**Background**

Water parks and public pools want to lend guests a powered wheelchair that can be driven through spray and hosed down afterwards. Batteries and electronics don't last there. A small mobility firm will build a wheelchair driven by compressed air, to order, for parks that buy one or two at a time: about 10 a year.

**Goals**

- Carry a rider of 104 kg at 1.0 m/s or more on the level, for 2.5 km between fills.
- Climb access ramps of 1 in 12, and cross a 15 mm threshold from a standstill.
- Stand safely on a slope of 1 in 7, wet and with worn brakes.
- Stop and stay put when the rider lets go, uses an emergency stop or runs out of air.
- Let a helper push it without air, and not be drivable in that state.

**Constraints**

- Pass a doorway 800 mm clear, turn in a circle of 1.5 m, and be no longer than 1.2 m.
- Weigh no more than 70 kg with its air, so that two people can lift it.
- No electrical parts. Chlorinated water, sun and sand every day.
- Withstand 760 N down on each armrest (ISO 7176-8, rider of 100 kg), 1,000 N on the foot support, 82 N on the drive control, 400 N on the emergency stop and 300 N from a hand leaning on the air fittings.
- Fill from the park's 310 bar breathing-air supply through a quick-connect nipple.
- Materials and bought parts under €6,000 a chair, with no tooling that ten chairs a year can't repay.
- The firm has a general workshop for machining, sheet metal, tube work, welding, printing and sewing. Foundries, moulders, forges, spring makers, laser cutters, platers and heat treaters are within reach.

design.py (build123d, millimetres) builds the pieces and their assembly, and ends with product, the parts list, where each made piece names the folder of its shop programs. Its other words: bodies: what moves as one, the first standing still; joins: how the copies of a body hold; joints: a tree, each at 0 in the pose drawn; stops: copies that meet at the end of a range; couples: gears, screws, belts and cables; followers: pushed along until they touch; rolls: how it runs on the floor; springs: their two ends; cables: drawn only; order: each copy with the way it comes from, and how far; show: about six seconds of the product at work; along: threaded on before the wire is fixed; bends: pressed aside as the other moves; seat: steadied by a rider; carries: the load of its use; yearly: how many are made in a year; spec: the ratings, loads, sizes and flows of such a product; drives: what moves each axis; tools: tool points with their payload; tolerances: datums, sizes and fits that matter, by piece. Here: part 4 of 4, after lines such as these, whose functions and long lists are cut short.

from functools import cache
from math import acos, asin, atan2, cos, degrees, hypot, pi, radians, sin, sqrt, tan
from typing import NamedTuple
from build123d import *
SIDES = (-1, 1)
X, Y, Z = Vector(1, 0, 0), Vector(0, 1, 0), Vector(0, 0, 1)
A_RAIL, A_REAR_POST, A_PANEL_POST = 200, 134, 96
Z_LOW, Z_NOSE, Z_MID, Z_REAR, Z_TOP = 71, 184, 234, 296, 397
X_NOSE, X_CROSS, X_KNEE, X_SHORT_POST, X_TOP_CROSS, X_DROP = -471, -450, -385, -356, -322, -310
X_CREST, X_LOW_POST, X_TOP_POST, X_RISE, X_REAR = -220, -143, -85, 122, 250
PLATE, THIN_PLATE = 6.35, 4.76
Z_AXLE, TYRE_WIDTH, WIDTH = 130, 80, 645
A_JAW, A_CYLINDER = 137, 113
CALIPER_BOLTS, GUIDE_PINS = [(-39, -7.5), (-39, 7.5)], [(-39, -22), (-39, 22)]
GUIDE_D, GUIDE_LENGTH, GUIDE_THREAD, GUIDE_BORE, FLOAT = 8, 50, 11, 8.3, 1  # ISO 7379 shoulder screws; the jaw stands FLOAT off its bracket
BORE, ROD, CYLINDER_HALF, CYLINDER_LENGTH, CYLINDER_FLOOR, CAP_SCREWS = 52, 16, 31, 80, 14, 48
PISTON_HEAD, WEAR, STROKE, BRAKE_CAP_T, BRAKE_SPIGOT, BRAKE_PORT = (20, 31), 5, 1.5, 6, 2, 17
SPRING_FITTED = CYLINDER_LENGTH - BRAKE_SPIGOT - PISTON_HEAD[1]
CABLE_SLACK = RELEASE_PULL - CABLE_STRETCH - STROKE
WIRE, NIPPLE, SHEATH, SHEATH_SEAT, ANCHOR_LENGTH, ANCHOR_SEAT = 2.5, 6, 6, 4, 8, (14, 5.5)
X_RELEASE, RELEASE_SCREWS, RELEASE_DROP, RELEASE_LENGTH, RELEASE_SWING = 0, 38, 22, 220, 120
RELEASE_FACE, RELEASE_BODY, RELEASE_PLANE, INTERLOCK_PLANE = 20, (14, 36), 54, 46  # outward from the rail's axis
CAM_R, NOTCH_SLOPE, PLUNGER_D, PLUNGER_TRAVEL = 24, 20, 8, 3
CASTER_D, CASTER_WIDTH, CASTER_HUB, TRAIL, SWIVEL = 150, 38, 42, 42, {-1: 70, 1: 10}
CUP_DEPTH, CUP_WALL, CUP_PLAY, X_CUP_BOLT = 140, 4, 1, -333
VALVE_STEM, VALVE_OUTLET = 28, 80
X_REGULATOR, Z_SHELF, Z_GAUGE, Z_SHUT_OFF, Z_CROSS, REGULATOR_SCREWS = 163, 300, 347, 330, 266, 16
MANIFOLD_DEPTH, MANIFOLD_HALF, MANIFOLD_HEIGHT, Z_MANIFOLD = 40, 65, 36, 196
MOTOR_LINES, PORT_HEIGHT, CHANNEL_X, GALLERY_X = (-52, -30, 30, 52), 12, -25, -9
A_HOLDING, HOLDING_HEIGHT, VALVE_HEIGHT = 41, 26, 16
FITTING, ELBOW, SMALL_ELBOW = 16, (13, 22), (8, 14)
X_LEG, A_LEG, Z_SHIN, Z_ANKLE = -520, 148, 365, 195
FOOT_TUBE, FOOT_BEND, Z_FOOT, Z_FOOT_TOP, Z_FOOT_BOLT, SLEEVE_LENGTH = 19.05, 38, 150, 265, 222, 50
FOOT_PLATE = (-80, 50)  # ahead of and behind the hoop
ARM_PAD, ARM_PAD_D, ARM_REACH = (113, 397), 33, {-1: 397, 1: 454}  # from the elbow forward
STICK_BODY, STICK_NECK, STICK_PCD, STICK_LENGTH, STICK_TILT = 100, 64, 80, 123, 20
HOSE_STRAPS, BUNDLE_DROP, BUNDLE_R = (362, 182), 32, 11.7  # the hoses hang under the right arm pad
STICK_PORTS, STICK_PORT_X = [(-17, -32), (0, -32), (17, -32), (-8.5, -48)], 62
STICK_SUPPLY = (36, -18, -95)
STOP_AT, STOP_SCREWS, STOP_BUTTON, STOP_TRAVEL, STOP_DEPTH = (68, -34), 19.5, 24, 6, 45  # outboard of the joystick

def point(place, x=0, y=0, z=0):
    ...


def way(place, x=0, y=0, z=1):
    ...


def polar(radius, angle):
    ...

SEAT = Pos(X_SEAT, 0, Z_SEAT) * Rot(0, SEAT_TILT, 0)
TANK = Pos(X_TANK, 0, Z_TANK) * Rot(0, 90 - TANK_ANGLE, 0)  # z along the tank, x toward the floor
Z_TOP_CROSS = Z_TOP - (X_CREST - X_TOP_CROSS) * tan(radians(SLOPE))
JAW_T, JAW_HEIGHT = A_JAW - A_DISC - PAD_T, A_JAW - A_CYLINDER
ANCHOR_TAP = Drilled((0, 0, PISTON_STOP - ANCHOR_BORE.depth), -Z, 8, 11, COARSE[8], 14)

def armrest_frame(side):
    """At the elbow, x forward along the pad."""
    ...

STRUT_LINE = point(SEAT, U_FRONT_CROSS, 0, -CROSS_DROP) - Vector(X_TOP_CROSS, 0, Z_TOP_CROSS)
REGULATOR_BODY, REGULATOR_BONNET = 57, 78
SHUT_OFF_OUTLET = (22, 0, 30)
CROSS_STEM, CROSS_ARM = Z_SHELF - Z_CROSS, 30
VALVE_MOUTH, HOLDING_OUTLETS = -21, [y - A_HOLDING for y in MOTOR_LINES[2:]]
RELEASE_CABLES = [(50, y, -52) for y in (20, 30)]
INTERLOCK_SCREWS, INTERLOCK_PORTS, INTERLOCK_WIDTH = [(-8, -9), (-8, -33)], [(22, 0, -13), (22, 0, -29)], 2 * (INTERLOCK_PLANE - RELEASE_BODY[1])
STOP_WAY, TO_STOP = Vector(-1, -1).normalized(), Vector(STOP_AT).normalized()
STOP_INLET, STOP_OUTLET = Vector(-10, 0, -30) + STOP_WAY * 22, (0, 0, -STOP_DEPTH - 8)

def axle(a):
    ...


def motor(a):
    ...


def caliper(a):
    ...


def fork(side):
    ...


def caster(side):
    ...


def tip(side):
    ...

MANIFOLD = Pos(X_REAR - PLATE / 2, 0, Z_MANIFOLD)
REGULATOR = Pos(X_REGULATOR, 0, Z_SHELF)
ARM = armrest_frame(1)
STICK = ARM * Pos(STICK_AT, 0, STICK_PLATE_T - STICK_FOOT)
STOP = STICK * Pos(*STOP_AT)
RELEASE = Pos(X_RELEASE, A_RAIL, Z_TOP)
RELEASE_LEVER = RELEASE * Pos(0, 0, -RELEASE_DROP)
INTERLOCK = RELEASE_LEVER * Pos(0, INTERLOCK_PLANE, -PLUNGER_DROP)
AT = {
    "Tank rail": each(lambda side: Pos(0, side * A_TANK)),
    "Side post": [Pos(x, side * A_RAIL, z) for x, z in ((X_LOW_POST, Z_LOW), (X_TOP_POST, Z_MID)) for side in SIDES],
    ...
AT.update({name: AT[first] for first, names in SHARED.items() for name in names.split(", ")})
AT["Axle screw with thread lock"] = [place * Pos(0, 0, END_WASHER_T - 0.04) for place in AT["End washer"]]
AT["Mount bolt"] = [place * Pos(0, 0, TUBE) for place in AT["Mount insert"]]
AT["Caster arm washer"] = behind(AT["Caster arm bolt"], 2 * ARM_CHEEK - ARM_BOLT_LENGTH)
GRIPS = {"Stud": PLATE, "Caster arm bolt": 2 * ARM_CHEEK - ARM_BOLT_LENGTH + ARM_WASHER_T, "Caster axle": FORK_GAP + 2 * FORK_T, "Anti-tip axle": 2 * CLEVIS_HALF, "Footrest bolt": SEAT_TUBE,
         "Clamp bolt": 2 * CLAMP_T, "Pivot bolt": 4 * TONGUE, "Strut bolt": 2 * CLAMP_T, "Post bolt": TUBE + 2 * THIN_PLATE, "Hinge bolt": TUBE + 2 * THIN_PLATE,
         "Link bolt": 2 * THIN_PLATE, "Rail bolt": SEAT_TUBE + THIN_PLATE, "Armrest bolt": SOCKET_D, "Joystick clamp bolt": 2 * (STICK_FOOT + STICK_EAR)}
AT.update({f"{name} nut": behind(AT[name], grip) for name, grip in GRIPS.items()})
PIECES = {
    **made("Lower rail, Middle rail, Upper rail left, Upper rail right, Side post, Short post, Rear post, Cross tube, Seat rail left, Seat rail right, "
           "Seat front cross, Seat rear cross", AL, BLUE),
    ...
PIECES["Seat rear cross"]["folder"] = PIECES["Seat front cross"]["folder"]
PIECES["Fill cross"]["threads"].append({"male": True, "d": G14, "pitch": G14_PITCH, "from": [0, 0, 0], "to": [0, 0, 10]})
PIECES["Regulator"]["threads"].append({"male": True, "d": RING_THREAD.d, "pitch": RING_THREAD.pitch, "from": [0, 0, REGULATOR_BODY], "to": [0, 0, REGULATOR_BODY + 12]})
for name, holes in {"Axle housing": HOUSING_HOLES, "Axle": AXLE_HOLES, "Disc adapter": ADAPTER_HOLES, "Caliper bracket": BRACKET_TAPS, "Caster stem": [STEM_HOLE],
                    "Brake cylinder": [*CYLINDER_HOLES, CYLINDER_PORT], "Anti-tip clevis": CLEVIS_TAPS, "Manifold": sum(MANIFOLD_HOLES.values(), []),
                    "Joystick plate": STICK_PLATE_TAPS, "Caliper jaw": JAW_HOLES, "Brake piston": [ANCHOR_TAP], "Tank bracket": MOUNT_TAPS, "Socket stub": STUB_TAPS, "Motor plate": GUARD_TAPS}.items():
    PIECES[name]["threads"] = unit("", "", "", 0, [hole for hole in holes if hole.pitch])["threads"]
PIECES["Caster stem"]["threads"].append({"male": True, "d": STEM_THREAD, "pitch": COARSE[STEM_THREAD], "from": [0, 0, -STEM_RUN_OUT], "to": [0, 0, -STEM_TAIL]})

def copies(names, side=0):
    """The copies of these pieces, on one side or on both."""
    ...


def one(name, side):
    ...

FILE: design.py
def join(first, others, how, side=0):
    """Each copy of the others to the first."""
    return [[copy, one(first, side) if first in AT else first, how] for copy in copies(others, side)]


def put(names, *moves, **more):
    return {"put": [names] if isinstance(names, str) else names, **({"path": list(moves)} if moves else {}), **more}


def fit(name, travel, side=0, only=None):
    """Puts in these copies against their own z, those that come the same way in one step."""
    steps = {}
    for copy in only or copies(name, side):
        heading = way(AT[name][int(copy.rpartition("-")[2]) - 1])
        steps.setdefault(tuple(round(v, 3) for v in heading), {"put": [], "from": heading, "travel": travel})["put"].append(copy)
    return list(steps.values())


def bolt(name, side=0, only=None):
    return fit(name, GRIPS[name] + 35, side, only) + fit(f"{name} nut", 16, side, only and [copy.replace(name, f"{name} nut") for copy in only])


def bearing(name, number, travel=20):
    return put([f"{name} outer-{number}", f"{name} inner-{number}"], way(AT[name][number - 1]) * travel)


def group(name, steps, *moves):
    """Built on the bench, then put in as one."""
    return [{"group": name, "steps": steps}, put(f"@{name}", *moves)]


HAND = {-1: "left", 1: "right"}
LIFT = Z * 400
SEAT_UP, SEAT_BACK, TANK_WAY = way(SEAT), way(SEAT, 1, 0, 0), way(TANK)

BODIES, JOINTS, JOINS, COUPLES, DRIVES, SPRINGS, STOPS = {"frame": ["Lower rail-1"]}, [], [], [], [], [], []
for side, hand in HAND.items():
    spacers = copies("Wheel spacer")[1 + side:3 + side]
    BODIES.update({
        f"{hand} wheel": copies("Axle, Axle bearing inner, Bearing spacer, Axle spacer, Short key, Wheel key, Axle sprocket, Drive wheel, Rim ring, Tyre, Hub cap, Hub cap ring, End washer, "
                                "Axle screw with thread lock, Disc adapter, Brake disc, Disc screw with thread lock", side),
        f"{hand} motor": copies("Air motor shaft, Motor key, Motor sprocket, Shaft washer, Shaft screw with thread lock", side),
        f"{hand} caliper": copies("Caliper jaw, Fixed pad, Brake cylinder, Brake spring, Brake cap, Brake cap screw, Caliper bolt, Brake elbow", side),
        f"{hand} brake": copies("Brake piston, Moving pad, Rod seal, Piston seal, Cable anchor", side),
        f"{hand} fork": copies("Caster fork, Caster stem, Stem washer, Stem nut, Stem bearing inner, Stem spacer, Stem cap, Stem screw, "
                               "Caster bearing inner, Caster spacer, Caster axle, Caster axle nut", side) + spacers,
        f"{hand} caster": copies("Caster hub, Caster tyre, Caster bearing outer", side),
        f"{hand} anti-tip": copies("Anti-tip hub, Anti-tip tyre, Anti-tip bearing outer", side)})
    JOINTS += [
        {"name": f"{hand} wheel", "type": "hinge", "on": "frame", "moves": f"{hand} wheel", "at": point(axle(A_RAIL)(side)), "axis": -Y},
        {"name": f"{hand} motor", "type": "hinge", "on": "frame", "moves": f"{hand} motor", "at": point(motor(A_RAIL)(side)), "axis": -Y},
        {"name": f"{hand} caliper", "type": "slide", "on": "frame", "moves": f"{hand} caliper", "at": point(caliper(A_JAW - JAW_HEIGHT / 2)(side), GUIDE_PINS[0][0]), "axis": Y * side,
         "range": [0, FLOAT], "after": {f"{hand} brake": STROKE}},
        {"name": f"{hand} brake", "type": "slide", "on": f"{hand} caliper", "moves": f"{hand} brake", "at": point(caliper(A_CYLINDER)(side)), "axis": Y * -side, "range": [0, STROKE]},
        {"name": f"{hand} swivel", "type": "hinge", "on": "frame", "moves": f"{hand} fork", "at": point(fork(side)), "axis": Z},
        {"name": f"{hand} caster", "type": "hinge", "on": f"{hand} fork", "moves": f"{hand} caster", "at": point(caster(side)), "axis": way(fork(side), 0, -1, 0)},
        {"name": f"{hand} anti-tip", "type": "hinge", "on": "frame", "moves": f"{hand} anti-tip", "at": point(tip(side)), "axis": -Y}]
    COUPLES.append({"follows": f"{hand} motor", "drive": f"{hand} wheel", "between": copies("Motor sprocket, Axle sprocket", side), "belt": one("Chain", side)})
    STOPS += [{"joint": f"{hand} brake", "at": STROKE, "between": copies("Brake piston, Brake cap", side)},
              {"joint": f"{hand} caliper", "at": FLOAT, "between": copies("Caliper jaw, Caliper bracket", side)}]
    SPRINGS.append({"copy": one("Brake spring", side), "from": [f"{hand} brake", point(caliper(A_CYLINDER)(side), z=PISTON_HEAD[1])],
                    "to": [f"{hand} caliper", point(caliper(A_CYLINDER)(side), z=PISTON_HEAD[1] + SPRING_FITTED)]})
    # 16 N m through the 15:18 chain at 95%; 6 bar on the piston's ring gives 1150 N against the spring's 850 to 905 N
    DRIVES += [{"joint": f"{hand} wheel", "by": copies("Air motor, Air motor shaft", side), "rated": 18, "peak": 18, "speed": 590, "brake": True},
               {"joint": f"{hand} brake", "by": copies("Brake cylinder, Brake piston", side), "rated": 1150, "peak": 1150, "speed": 15}]
    lug, posts, upper = one("Caster lug", side), copies("Side post"), f"Upper rail {hand}-1"
    low_post, top_post, rail = posts[side > 0], posts[2 + (side > 0)], f"Seat rail {hand}-1"
    JOINS += [[a, b, "weld"] for a, b in [
        (lug, "Lower rail-1"), (lug, "Middle rail-1"), (low_post, "Lower rail-1"), (low_post, "Middle rail-1"), (top_post, "Middle rail-1"), (top_post, upper),
        (upper, "Middle rail-1"), ("Cross tube-3", upper), (one("Tank rail", side), "Cross tube-1"), (one("Panel post", side), upper),
        (one("Rear post", side), "Rear plate-1"), (one("Motor plate", side), low_post), ("Seat front cross-1", rail), ("Seat rear cross-1", rail),
        ("Back brace-1", one("Back post", side)), copies("Socket stub, Arm socket", side)]]
    JOINS += join("Lower rail-1", "Short post, Rear post, Motor plate, Tank rail", "weld", side) + join("Middle rail-1", "Short post, Rear post, Motor plate, Panel post", "weld", side)
    for first, others in (("Axle housing", "Axle bearing outer"), ("Axle", "Axle bearing inner"), ("Caster arm", "Stem bearing outer"), ("Caster hub", "Caster bearing outer"),
                          ("Anti-tip hub", "Anti-tip bearing outer"), ("Drive wheel", "Hub cap ring"), ("Hub cap", "Hub cap ring"), ("Caliper jaw", "Fixed pad"),
                          ("Brake piston", "Moving pad"), (f"Armrest {hand}-1", "Arm pad, Tube plug"), ("Footrest-1", "Footrest plug")):
        JOINS += join(first, others, "press", side)
    # The inserts are pressed in hot and melt their seats
    JOINS += join("Tank cup", "Mount insert", "press", side) + join("Tank cup", "Cup liner", "glue", side)
    for clamp, tube in (("Rail clamp", upper), ("Seat clamp", rail)):
        JOINS += [[one(f"{clamp} pin", side), copy, "press"] for copy in (tube, *copies(clamp, side))]
    JOINS += join("Air tank", "Steel strap", "clamp", side) + join("Tank bracket", "Steel strap", "clamp", side) + join("Air tank", "Rubber strap", "tie", side)
    JOINS += join(rail, "Rail rivet nut", "crimp", side) + join("Back post", "Post rivet nut", "crimp", side) + join("Panel post", "Panel rivet nut", "crimp", side)
    JOINS.append([f"Post pad {hand}-1", one("Back post", side), "press"])
JOINS += [["Cross tube-1", "Lower rail-1", "weld"], ["Cross tube-2", "Middle rail-1", "weld"], ["Upper rail left-1", "Upper rail right-1", "weld"],
          ["Foot plate-1", "Footrest-1", "weld"], *join("Backrest-1", "Backrest hem", "sew"), ["Joystick boot-1", "Joystick body-1", "press"], *join("Arm pad-2", "Hose strap", "tie"),
          *join("Upper rail right-1", "Freewheel rivet nut", "crimp")]
BODIES["joystick"] = ["Joystick lever-1"]
# The hand holds the lever over; springs inside the bought valve centre it when let go
JOINTS.append({"name": "joystick", "type": "ball", "on": "frame", "moves": "joystick", "at": point(STICK), "axis": way(STICK), "range": [-STICK_TILT, STICK_TILT], "holds_by": "hand"})
BODIES.update({"stop button": ["Stop button-1"], "freewheel": ["Freewheel lever-1"], "interlock": ["Interlock plunger-1"]})
JOINTS += [{"name": "stop button", "type": "slide", "on": "frame", "moves": "stop button", "at": point(STOP), "axis": -way(STOP), "range": [0, STOP_TRAVEL],
            "holds_by": ["Stop button-1", "Stop valve-1"]},
           {"name": "freewheel", "type": "hinge", "on": "frame", "moves": "freewheel", "at": point(RELEASE_LEVER, y=RELEASE_BODY[1]), "axis": Y, "range": [0, RELEASE_SWING],
            "holds_by": ["Freewheel lever-1", "Freewheel base-1"]},
           {"name": "interlock", "type": "slide", "on": "frame", "moves": "interlock", "at": point(INTERLOCK), "axis": -Z, "range": [0, PLUNGER_TRAVEL]}]
# A spring inside the interlock valve keeps its plunger on the cam.
FOLLOWERS = [{"joint": "interlock", "between": ["Interlock plunger-1", "Freewheel lever-1"], "toward": -1}]
STOPS.append({"joint": "stop button", "at": STOP_TRAVEL, "between": ["Stop button-1", "Stop valve-1"]})
for name, knob_copy, unit_copy, place, turns in [*[(f"{hand} tank valve", one("Valve knob", side), one("Tank valve", side), AT["Valve knob"][side > 0], [-540, 0]) for side, hand in HAND.items()],
                                                 ("regulator", "Regulator knob-1", "Regulator-1", REGULATOR * Pos(0, 0, REGULATOR_BONNET), [-360, 360])]:
    BODIES[name] = [knob_copy]
    JOINTS.append({"name": name, "type": "hinge", "on": "frame", "moves": name, "at": point(place), "axis": way(place), "range": turns, "holds_by": [knob_copy, unit_copy]})


def cage_order():
    posts = copies("Side post")
    return [put("Lower rail-1"), put("Cross tube-1", X * -60),
            *[put(copy, Vector(-40, 0, -7), turn={"at": [X_REAR, 0, Z_LOW], "axis": Y, "angle": -10}) for copy in copies("Tank rail")],
            put(posts[:2] + copies("Short post, Rear post"), Z * 40), put("Middle rail-1", Z * 40), put("Cross tube-2", X * -60), *fit("Caster lug", 40),
            *[put(one("Motor plate", side), Y * side * 40) for side in SIDES], put("Rear plate-1", X * 40), put(posts[2:] + copies("Panel post"), Z * 40),
            *group("top hoop", [put("Upper rail left-1"), put("Cross tube-3", Y * 40), put("Upper rail right-1", Y * 40)], Z * 200),
            *fit("Panel rivet nut", 20), *fit("Freewheel rivet nut", 20), put("Gauge panel-1", X * -30, LIFT), *fit("Panel screw", 25)]


def drive_order(side):
    hand, out, inner, outer = HAND[side], Y * side, 2 + side, 3 + side
    keys, washers, screws, spacers = (copies(name, side) for name in ("Short key", "End washer", "Axle screw with thread lock", "Axle spacer"))

    def on(name, *moves):
        return put(one(name, side), *moves)

    return [*bolt("Stud", side),
            *group(f"{hand} axle", [
                on("Axle housing"), bearing("Axle bearing", outer), on("Bearing spacer", out * -80), bearing("Axle bearing", inner), on("Axle", out * 110),
                on("Caliper bracket", out * -60), *fit("Bracket screw", 60, side), *fit("Short key", 15, only=keys[:1]), on("Disc adapter", out * -30)], out * -115, LIFT),
            *fit("Housing screw", 30, side), on("Brake disc", out * -4, LIFT), *fit("Disc screw with thread lock", 20, side), put(washers[0], out * -20), *fit("Axle screw with thread lock", 30, only=screws[:1]),
            *group(f"{hand} jaw", [on("Caliper jaw"), *fit("Fixed pad", 30, side)], X * -40, LIFT), *fit("Guide pin", 65, side),
            *group(f"{hand} piston", [on("Brake piston"), on("Rod seal", out * 20), on("Piston seal", out * 40), *fit("Cable anchor", 15, side)])[:1],
            *group(f"{hand} cylinder", [
                on("Brake cylinder"), put(f"@{hand} piston", out * -90), *fit("Moving pad", 15, side), on("Brake spring", out * -55), on("Brake cap", out * -20),
                *fit("Brake cap screw", 30, side), *fit("Brake elbow", 15, side)], out * -20, LIFT),
            *fit("Caliper bolt", 35, side),
            *group(f"{hand} air motor", [put(copies("Air motor, Air motor shaft", side)), *fit("Motor elbow", 15, side)], out * -41, LIFT),
            *fit("Motor washer", 20, side), *fit("Motor screw", 30, side), *fit("Motor key", 15, side), on("Motor sprocket", out * 30),
            *fit("Shaft washer", 15, side), *fit("Shaft screw with thread lock", 20, side),
            put(spacers[0], out * 95), *fit("Short key", 15, only=keys[1:]), on("Axle sprocket", out * 85), put(one("Chain", side), in_place="wound"),
            on("Chain guard", out * 95), *fit("Guard screw", 50, side),
            put(spacers[1], out * 70), *fit("Wheel key", 15, side),
            put(copies("Drive wheel, Rim ring, Tyre", side), out * 70),
            put(washers[1], out * 30), *fit("Axle screw with thread lock", 45, only=screws[1:]),
            *group(f"{hand} hub cap", [on("Hub cap"), on("Hub cap ring", out * -15)], out * 20)]


def small_wheel_order(side):
    hand, first, second = HAND[side], 2 + side, 3 + side
    spacers, trail = copies("Wheel spacer"), way(fork(side), 0.5, 0, -1)
    return [*group(f"{hand} caster arm", [put(one("Caster arm", side)), bearing("Stem bearing", first), *fit("Stem spacer", 70, side), bearing("Stem bearing", second)], X * -60),
            *fit("Caster arm bolt", 45, side), *fit("Caster arm washer", 12, side), *fit("Caster arm bolt nut", 12, side),
            *group(f"{hand} caster fork", [put(one("Caster fork", side)), put(one("Caster stem", side), Z * 35), *fit("Stem washer", 25, side), *fit("Stem nut", 25, side)], Z * -90),
            *fit("Stem cap", 15, side), *fit("Stem screw", 25, side),
            *group(f"{hand} caster wheel", [put(copies("Caster hub, Caster tyre", side)), bearing("Caster bearing", second), *fit("Caster spacer", 50, side), bearing("Caster bearing", first),
                                            *fit("Wheel spacer", 10, only=spacers[first - 1:second])], trail * 100),
            *bolt("Caster axle", side),
            put(one("Anti-tip clevis", side), X * 40), put(copies("Clevis screw", side), X * -17, Y * -side * 40, X * -130, LIFT),
            *group(f"{hand} anti-tip wheel", [put(copies("Anti-tip hub, Anti-tip tyre", side)), bearing("Anti-tip bearing", second), *fit("Tip spacer", 30, side), bearing("Anti-tip bearing", first),
                                              *fit("Wheel spacer", 10, only=spacers[first + 3:second + 4])], X * 70),
            *bolt("Anti-tip axle", side)]


def tank_order():
    return [*[step for side in SIDES for step in group(
                f"{HAND[side]} cup", [put(one("Tank cup", side)), *fit("Mount insert", 25, side), *fit("Cup liner", 80, side)], TANK_WAY * 150, LIFT)],
            *group("tank brackets", [put("Bracket tie-1"), put(copies("Tank bracket"), TANK_WAY * -30), *fit("Tie screw", 25)], LIFT),
            *fit("Mount bolt", 45), *fit("Bracket bolt", 45), put(copies("Tank saddle"), way(TANK, -20, 0, 0), LIFT),
            *[put(copy, TANK_WAY * (CUP_DEPTH + 8), LIFT) for copy in copies("Air tank")],
            *[put(copy, in_place="threaded") for copy in copies("Rubber strap, Steel strap")]]


def air_order():
    return [*group("manifold", [put("Manifold-1"), *fit("Brake valve", 20), *fit("Holding valve", 20), *fit("Holding valve screw", 60),
                                *fit("Hose fitting", 15), *fit("Supply elbow", 15), *fit("Blanking plug", 15)], X * -20, Z * -30, X * -110, LIFT),
            *fit("Manifold screw", 25), *tank_order(), put(copies("Freewheel base, Freewheel lever"), Y * 40), *fit("Freewheel screw", 30),
            put(copies("Interlock valve, Interlock plunger"), Z * -10, Y * 40), *fit("Interlock screw", 40),
            *group("regulator", [put(copies("Regulator, Regulator ring, Regulator knob")), *fit("Shut-off valve", 15)], Z * 200),
            *fit("Regulator screw with thread lock", 20), put("Fill cross-1", Z * -18, X * -70, LIFT), *fit("Charge port", 100), *fit("Pressure gauge", 90),
            *[put(copies("Tank valve, Valve knob", side), TANK_WAY * 22, Y * side * 15, LIFT) for side in SIDES]]


def seat_order():
    clamp_bolts, between_struts = copies("Clamp bolt"), Vector(X_TOP_CROSS, 0, Z_TOP_CROSS) + STRUT_LINE / 2

    def halves(name, move):
        return [put(copy, way(place, 1, 0, 0) * move) for copy, place in zip(copies(name), AT[name])]

    return [*halves("Rail clamp", 25), *bolt("Clamp bolt", only=clamp_bolts[:2]), *fit("Rail clamp pin", 45),
            *group("seat frame", [
                put("Seat rail left-1"), put(copies("Seat front cross, Seat rear cross"), Y * 40), put("Seat rail right-1", Y * 40),
                put(copies("Footrest sleeve"), Z * -60), *group("footrest", [put("Footrest-1"), put("Foot plate-1", Z * 30), *fit("Footrest plug", 20)], Z * -90),
                *bolt("Footrest bolt"), *halves("Seat clamp", 30), *bolt("Clamp bolt", only=clamp_bolts[2:]), *fit("Seat clamp pin", 55)], LIFT),
            *bolt("Pivot bolt"), *[put(copy, way(place, 15, 0, 0), Y * -place.position.Y, way(place, 50, 0, 0), LIFT) for copy, place in zip(copies("Seat strut"), AT["Seat strut"])],
            *[put(copy, way(place) * 33, between_struts - place.position, X * -300) for copy, place in zip(copies("Strut bolt"), AT["Strut bolt"])], *fit("Strut bolt nut", 16),
            *fit("Rail rivet nut", 20), *group("sling", [put("Seat sling-1"), put(copies("Sling strip"), SEAT_BACK * 400)], SEAT_UP * 60), *fit("Sling screw", 25),
            *[step for side in SIDES for step in group(f"{HAND[side]} socket", [put(one("Socket stub", side)), put(one("Arm socket", side), X * 30)], SEAT_BACK * 90, Z * 100)],
            *fit("Stub screw", 20), *[put(one("Hinge plate", side), Y * side * 30) for side in SIDES], *bolt("Rail bolt"),
            *group("back", [put("Back brace-1"), put(copies("Back post"), SEAT_BACK * -30), *fit("Post rivet nut", 20), put(copies("Post core"), SEAT_UP * -115),
                            *[put(one("Back plate", side), Y * side * 20) for side in SIDES]], SEAT_UP * 130),
            *bolt("Post bolt"), *bolt("Hinge bolt"), *bolt("Link bolt"),
            *group("back cloth", [put("Backrest-1"), put(copies("Backrest hem"), SEAT_BACK * 30)], SEAT_BACK * -100),
            *fit("Backrest washer", 10), *fit("Backrest screw", 25), put(copies("Post pad left, Post pad right"), SEAT_UP * 170),
            *[step for side in SIDES for step in group(f"{HAND[side]} armrest", [put(f"Armrest {HAND[side]}-1"), *fit("Arm pad", 350, side), *fit("Tube plug", 20, side)], Z * 72, Y * side * 80)],
            *bolt("Armrest bolt"),
            *group("joystick unit", [put("Joystick plate-1"), put(copies("Joystick body, Joystick lever"), way(STICK) * -160), put(copies("Stop valve, Stop button"), way(STICK) * -40),
                                     *fit("Joystick screw with thread lock", 20), put("Joystick boot-1", way(STICK) * 160), put(copies("Joystick clamp", 1), way(ARM) * -20), *fit("Joystick clamp bolt", 40)], way(ARM, 70, 0, 0)),
            put(copies("Joystick clamp", -1), way(ARM) * 30), *fit("Joystick clamp bolt nut", 16), *[put(copy, in_place="tied") for copy in copies("Hose strap")]]


def mouth(place, at, along, into=False):
    """Where a hose leaves a fitting, or goes into it."""
    return [point(place, *at), way(place, *(-along if into else along))]


def hose(d, finish, *stations):
    """A station is a place and a heading, and its body if that isn't the frame."""
    return {"d": d, "finish": finish, "through": [[(*body, "frame")[0], Vector(at), Vector(heading).normalized()] for at, heading, *body in stations]}


BUNDLE = [*[(point(ARM, x, 0, -BUNDLE_DROP), way(ARM, -1, 0, 0)) for x in HOSE_STRAPS], ((27, 223, 638), (0.8, -0.35, -0.45)), ((80, 150, 585), (0.3, -0.7, -0.62)),
          ((84, 62, 508), (0, -0.7, -0.7)), ((72, 6, 420), (0, -0.15, -1)), ((75, 0, 320), (0.1, 0, -1))]


def bundle():
    """Four drive hoses and the supply, tied together, from the armrest to the manifold."""
    strands, aside = [[mouth(STICK, (-STICK_PORT_X, y, z), -X)] for y, z in STICK_PORTS], -Y
    strands.insert(0, [mouth(STOP, STOP_INLET, STOP_WAY), mouth(STICK, (0, -64, -34), -X), mouth(STICK, (-75, -42, -38), Vector(-2, 1))])
    for (at, heading), twist in zip(BUNDLE, (0, 0, 0, 18, 36, 54, 72)):
        heading = Vector(heading).normalized()
        aside = (aside - heading * aside.dot(heading)).normalized()
        for strand, angle in zip(strands, (234, 162, 90, 18, 306)):
            y, z = polar(7.5, angle + twist)
            strand.append([Vector(at) + aside * y + aside.cross(heading) * z, heading])
    fittings = [AT["Hose fitting"][4], *AT["Hose fitting"][3::-1]]
    for strand, fitting in zip(strands, fittings):
        y = fitting.position.Y
        strand.append([(strand[-1][0].X + 21, 0.4 * y, 238), (0.6, y / 160, -0.8)])
    return [hose(8, "black rubber", *strand, mouth(fitting, (0, 0, FITTING), Z, True)) for strand, fitting in zip(strands, fittings)]


def elbow_mouth(place, size):
    return mouth(place, (size[1], 0, size[0]), X, True)


# There are no wires. The air goes:
# 310 bar: charge port - fill cross - a braided hose to each tank valve; fill cross - regulator.
# 6 bar: regulator - shut-off valve - interlock valve - manifold - stop valve on the armrest - joystick, in 8 mm hose; manifold - brake valves and the holding valves' bypass pilots.
# Drive: joystick - four 8 mm hoses - manifold - through each side's brake valve into its holding valve - two 8 mm hoses - the motor's forward and reverse port.
#   A holding valve lets air out of its motor only while the other line is fed with 1.5 bar, and then through a throttle. Downhill the motor so
#   runs against its own exhaust at the speed that the stick meters in.
# Brake: each side's brake valve opens only once one of that motor's lines stands at 3.5 bar, the 10.6 N m that hold the chair on 6 degrees, and
#   feeds that side's cylinder through 4 mm tube and a one-way throttle. It stays open until the joystick vents the line, so a wheel whose motor isn't fed is braked.
# Stop: a centred joystick, the stop button, a closed shut-off valve or empty tanks vent the cylinders, and the springs apply both brakes.
# Freewheel: in its first 16 degrees, while the cables are still slack, the lever's cam shuts the interlock valve, which vents the manifold. The joystick
#   then has no air, and a spring opens the bypass in each holding valve and joins its motor's two ports. The rest of the swing draws both
#   pistons back, with 65 to 85 N at the grip, and the lever stays up past its centre beside the seat. The chair drives again only with the lever down.
HOSES = bundle() + [
    hose(8, "black rubber", mouth(AT["Shut-off valve"][0], SHUT_OFF_OUTLET, X), ((X_REGULATOR + 4, 53, 372), (0.3, 0.1, 1)), ((196, 72, 400), (0.8, 0.6, 0)),
         ((220, 125, 368), (0.1, 0.8, -0.6)), ((190, 205, 340), (-0.65, 0.75, -0.1)), ((95, 246, 337), -X), mouth(INTERLOCK, INTERLOCK_PORTS[0], X, True)),
    hose(8, "black rubber", mouth(INTERLOCK, INTERLOCK_PORTS[1], X), ((95, 246, 321), X), ((190, 205, 324), (0.65, -0.75, 0)), ((219, 125, 308), (0, -0.85, -0.5)),
         ((214, 84, 258), (0.15, -0.35, -1)), elbow_mouth(AT["Supply elbow"][0], ELBOW)),
    hose(8, "black rubber", mouth(STOP, STOP_OUTLET, -Z), mouth(STICK, STICK_SUPPLY, TO_STOP, True))]
# Each sheath sweeps inboard over the middle rail, down behind the right motor and forward under the tie; the two cross between the brake caps.
SHEATH_WAYS = {-1: [((159, 188, 330), (0.85, -0.5, -0.3)), ((205, 123, 276), (-0.05, -0.65, -0.75)), ((159, 83, 209), (-0.75, -0.25, -0.6)), ((84, 62, 166), (-0.9, -0.25, -0.4)),
                    ((-13, 27, 146), (-0.9, -0.1, -0.15))],
               1: [((162, 196, 321), (0.8, -0.5, -0.35)), ((215, 135, 272), (0.25, -0.7, -0.65)), ((189, 51, 189), (-0.45, -0.65, -0.6)), ((108, -20, 130), (-0.85, -0.45, -0.35)),
                   ((-11, -27, 114), (-0.9, 0.1, 0.2))]}

for side, hand in HAND.items():
    k, cylinder = side > 0, caliper(A_CYLINDER)(side)
    HOSES.append(hose(7, "stainless steel", mouth(AT["Tank valve"][k], (VALVE_OUTLET, 0, VALVE_STEM), X), mouth(REGULATOR, (0, side * CROSS_ARM, -CROSS_STEM), Y * side, True)))
    for y, elbow in zip(HOLDING_OUTLETS[::-side], AT["Motor elbow"][2 * k:2 * k + 2]):
        start, end = mouth(AT["Holding valve"][k], (VALVE_MOUTH, y, HOLDING_HEIGHT / 2), -X), elbow_mouth(elbow, ELBOW)
        dip = start[0] - Vector(45, 0, VALVE_HEIGHT)  # under the fill cross
        span = Vector(0, end[0].Y - dip.Y, end[0].Z - dip.Z)
        HOSES.append(hose(8, "black rubber", start, (dip, -X), (end[0] - span, -X), (end[0] - span / 2 - X * span.length / 2, span), end))
    HOSES.append(hose(4, "black rubber", mouth(AT["Brake valve"][k], (VALVE_MOUTH, 0, VALVE_HEIGHT / 2), -X), ((172, side * 45, 233), (-0.8, side * 0.35, -0.45)),
                      ((138, side * 58, 199), (-0.6, 0, -0.8)), ((60, side * 48, 132), (-0.95, 0, -0.25)), ((4, side * 57, 130), (-0.95, side * 0.3, 0)),
                      (*elbow_mouth(AT["Brake elbow"][k], SMALL_ELBOW), f"{hand} caliper")))
    cap, nipple = CYLINDER_LENGTH + BRAKE_CAP_T, ANCHOR_TAP.at[2] - ANCHOR_LENGTH - CABLE_SLACK
    HOSES.append(hose(SHEATH, "black rubber", mouth(RELEASE, RELEASE_CABLES[k], X), *SHEATH_WAYS[side], (*mouth(cylinder, (0, 0, cap), Z, True), f"{hand} caliper")))
    for d, start, end in ((WIRE, cap, nipple), (NIPPLE, nipple, nipple - NIPPLE)):
        HOSES.append(hose(d, "stainless steel", *[(*mouth(cylinder, (0, 0, z), -Z), f"{hand} caliper") for z in (start, end)]))

PASSAGES = [(point(AT["Supply elbow"][0], z=-2), point(AT["Hose fitting"][4], z=-2)),
            *[(point(fitting, z=-2), point(MANIFOLD, CHANNEL_X, y, MANIFOLD_HEIGHT - 3)) for fitting, y in zip(AT["Hose fitting"], MOTOR_LINES)]]
OCCUPANT = 104  # kg
product = {
    "name": "Pneumatic power wheelchair",
    "yearly": 10,
    "pieces": PIECES,
    "bodies": BODIES,
    "joins": JOINS,
    "joints": JOINTS,
    "stops": STOPS,
    "couples": COUPLES,
    "followers": FOLLOWERS,
    "drives": DRIVES,
    "springs": SPRINGS,
    "bends": [["Joystick boot-1", "Joystick lever-1"]],
    "rolls": {"along": -X, "wheels": [[f"{hand} {wheel}", one(tyre, side)] for wheel, tyre in (("wheel", "Tyre"), ("caster", "Caster tyre")) for side, hand in HAND.items()]},
    "tools": [{"on": "Seat sling-1", "at": point(SEAT, -180), "payload_kg": OCCUPANT}],
    "carries": [{"on": ["Seat sling-1"], "newtons": round(9.81 * OCCUPANT)}],
    "seat": "Seat sling-1",
    "cables": HOSES,
    "order": [*cage_order(), *drive_order(-1), *drive_order(1), *small_wheel_order(-1), *small_wheel_order(1), *air_order(), *seat_order()],
    "show": [{"move": {"joystick.lean": 18, "left brake": STROKE, "right brake": STROKE}, "seconds": 0.5},
             {"move": {"left caliper": STROKE / 2, "right caliper": STROKE / 2}, "seconds": 0.1},
             {"move": {"roll": 150, "left swivel": -SWIVEL[-1], "right swivel": -SWIVEL[1]}, "seconds": 1},
             {"move": {"roll": 900}, "seconds": 1.2, "steady": True},
             {"move": {"joystick.lean": -18}, "seconds": 0.6},
             {"move": {"roll": 700, "left swivel": 180 - SWIVEL[-1], "right swivel": 180 - SWIVEL[1]}, "seconds": 0.8},
             {"move": {"roll": 0}, "seconds": 1.2, "steady": True},
             {"move": {"left caliper": 0, "right caliper": 0}, "seconds": 0.1},
             {"move": {"joystick.lean": 0, "left brake": 0, "right brake": 0}, "seconds": 0.4},
             {"move": {"stop button": STOP_TRAVEL}, "seconds": 0.3},
             {"move": {"freewheel": RELEASE_SWING, "left brake": STROKE, "right brake": STROKE}, "seconds": 0.5}],
    "spec": {"grams": 54400, "size": [None, WIDTH, None], "use": "vehicle, outdoor, wet",
             "flows": [{"of": "air", "bar": 6, "bore": 5, "in": inlet, "out": outlet} for inlet, outlet in PASSAGES],
             "loads": [{"on": "Joystick lever-1", "newtons": 82, "way": -X, "at": point(STICK, z=STICK_LENGTH)},
                       # ISO 7176-8 for a rider of 100 kg
                       *[{"on": f"Armrest {hand}-1", "newtons": 760, "way": -Z, "at": point(armrest_frame(side), ARM_PAD[1] - 25)} for side, hand in HAND.items()],
                       {"on": "Foot plate-1", "newtons": 1000, "way": -Z, "at": [X_LEG + sum(FOOT_PLATE) / 2, 0, Z_FOOT + FOOT_TUBE / 2 + THIN_PLATE]},
                       # A hard blow on the stop button, and a hand that leans on the regulator
                       {"on": "Joystick plate-1", "newtons": 400, "way": -Z, "at": point(STOP)},
                       {"on": "Regulator-1", "newtons": 300, "way": -Z, "at": point(REGULATOR, z=REGULATOR_BONNET)}]},
    # Each caster arm is set plumb on its welded lug, and the two are reamed through together.
    "tolerances": {"together": [["Caster arm", "Caster lug"]]},
}
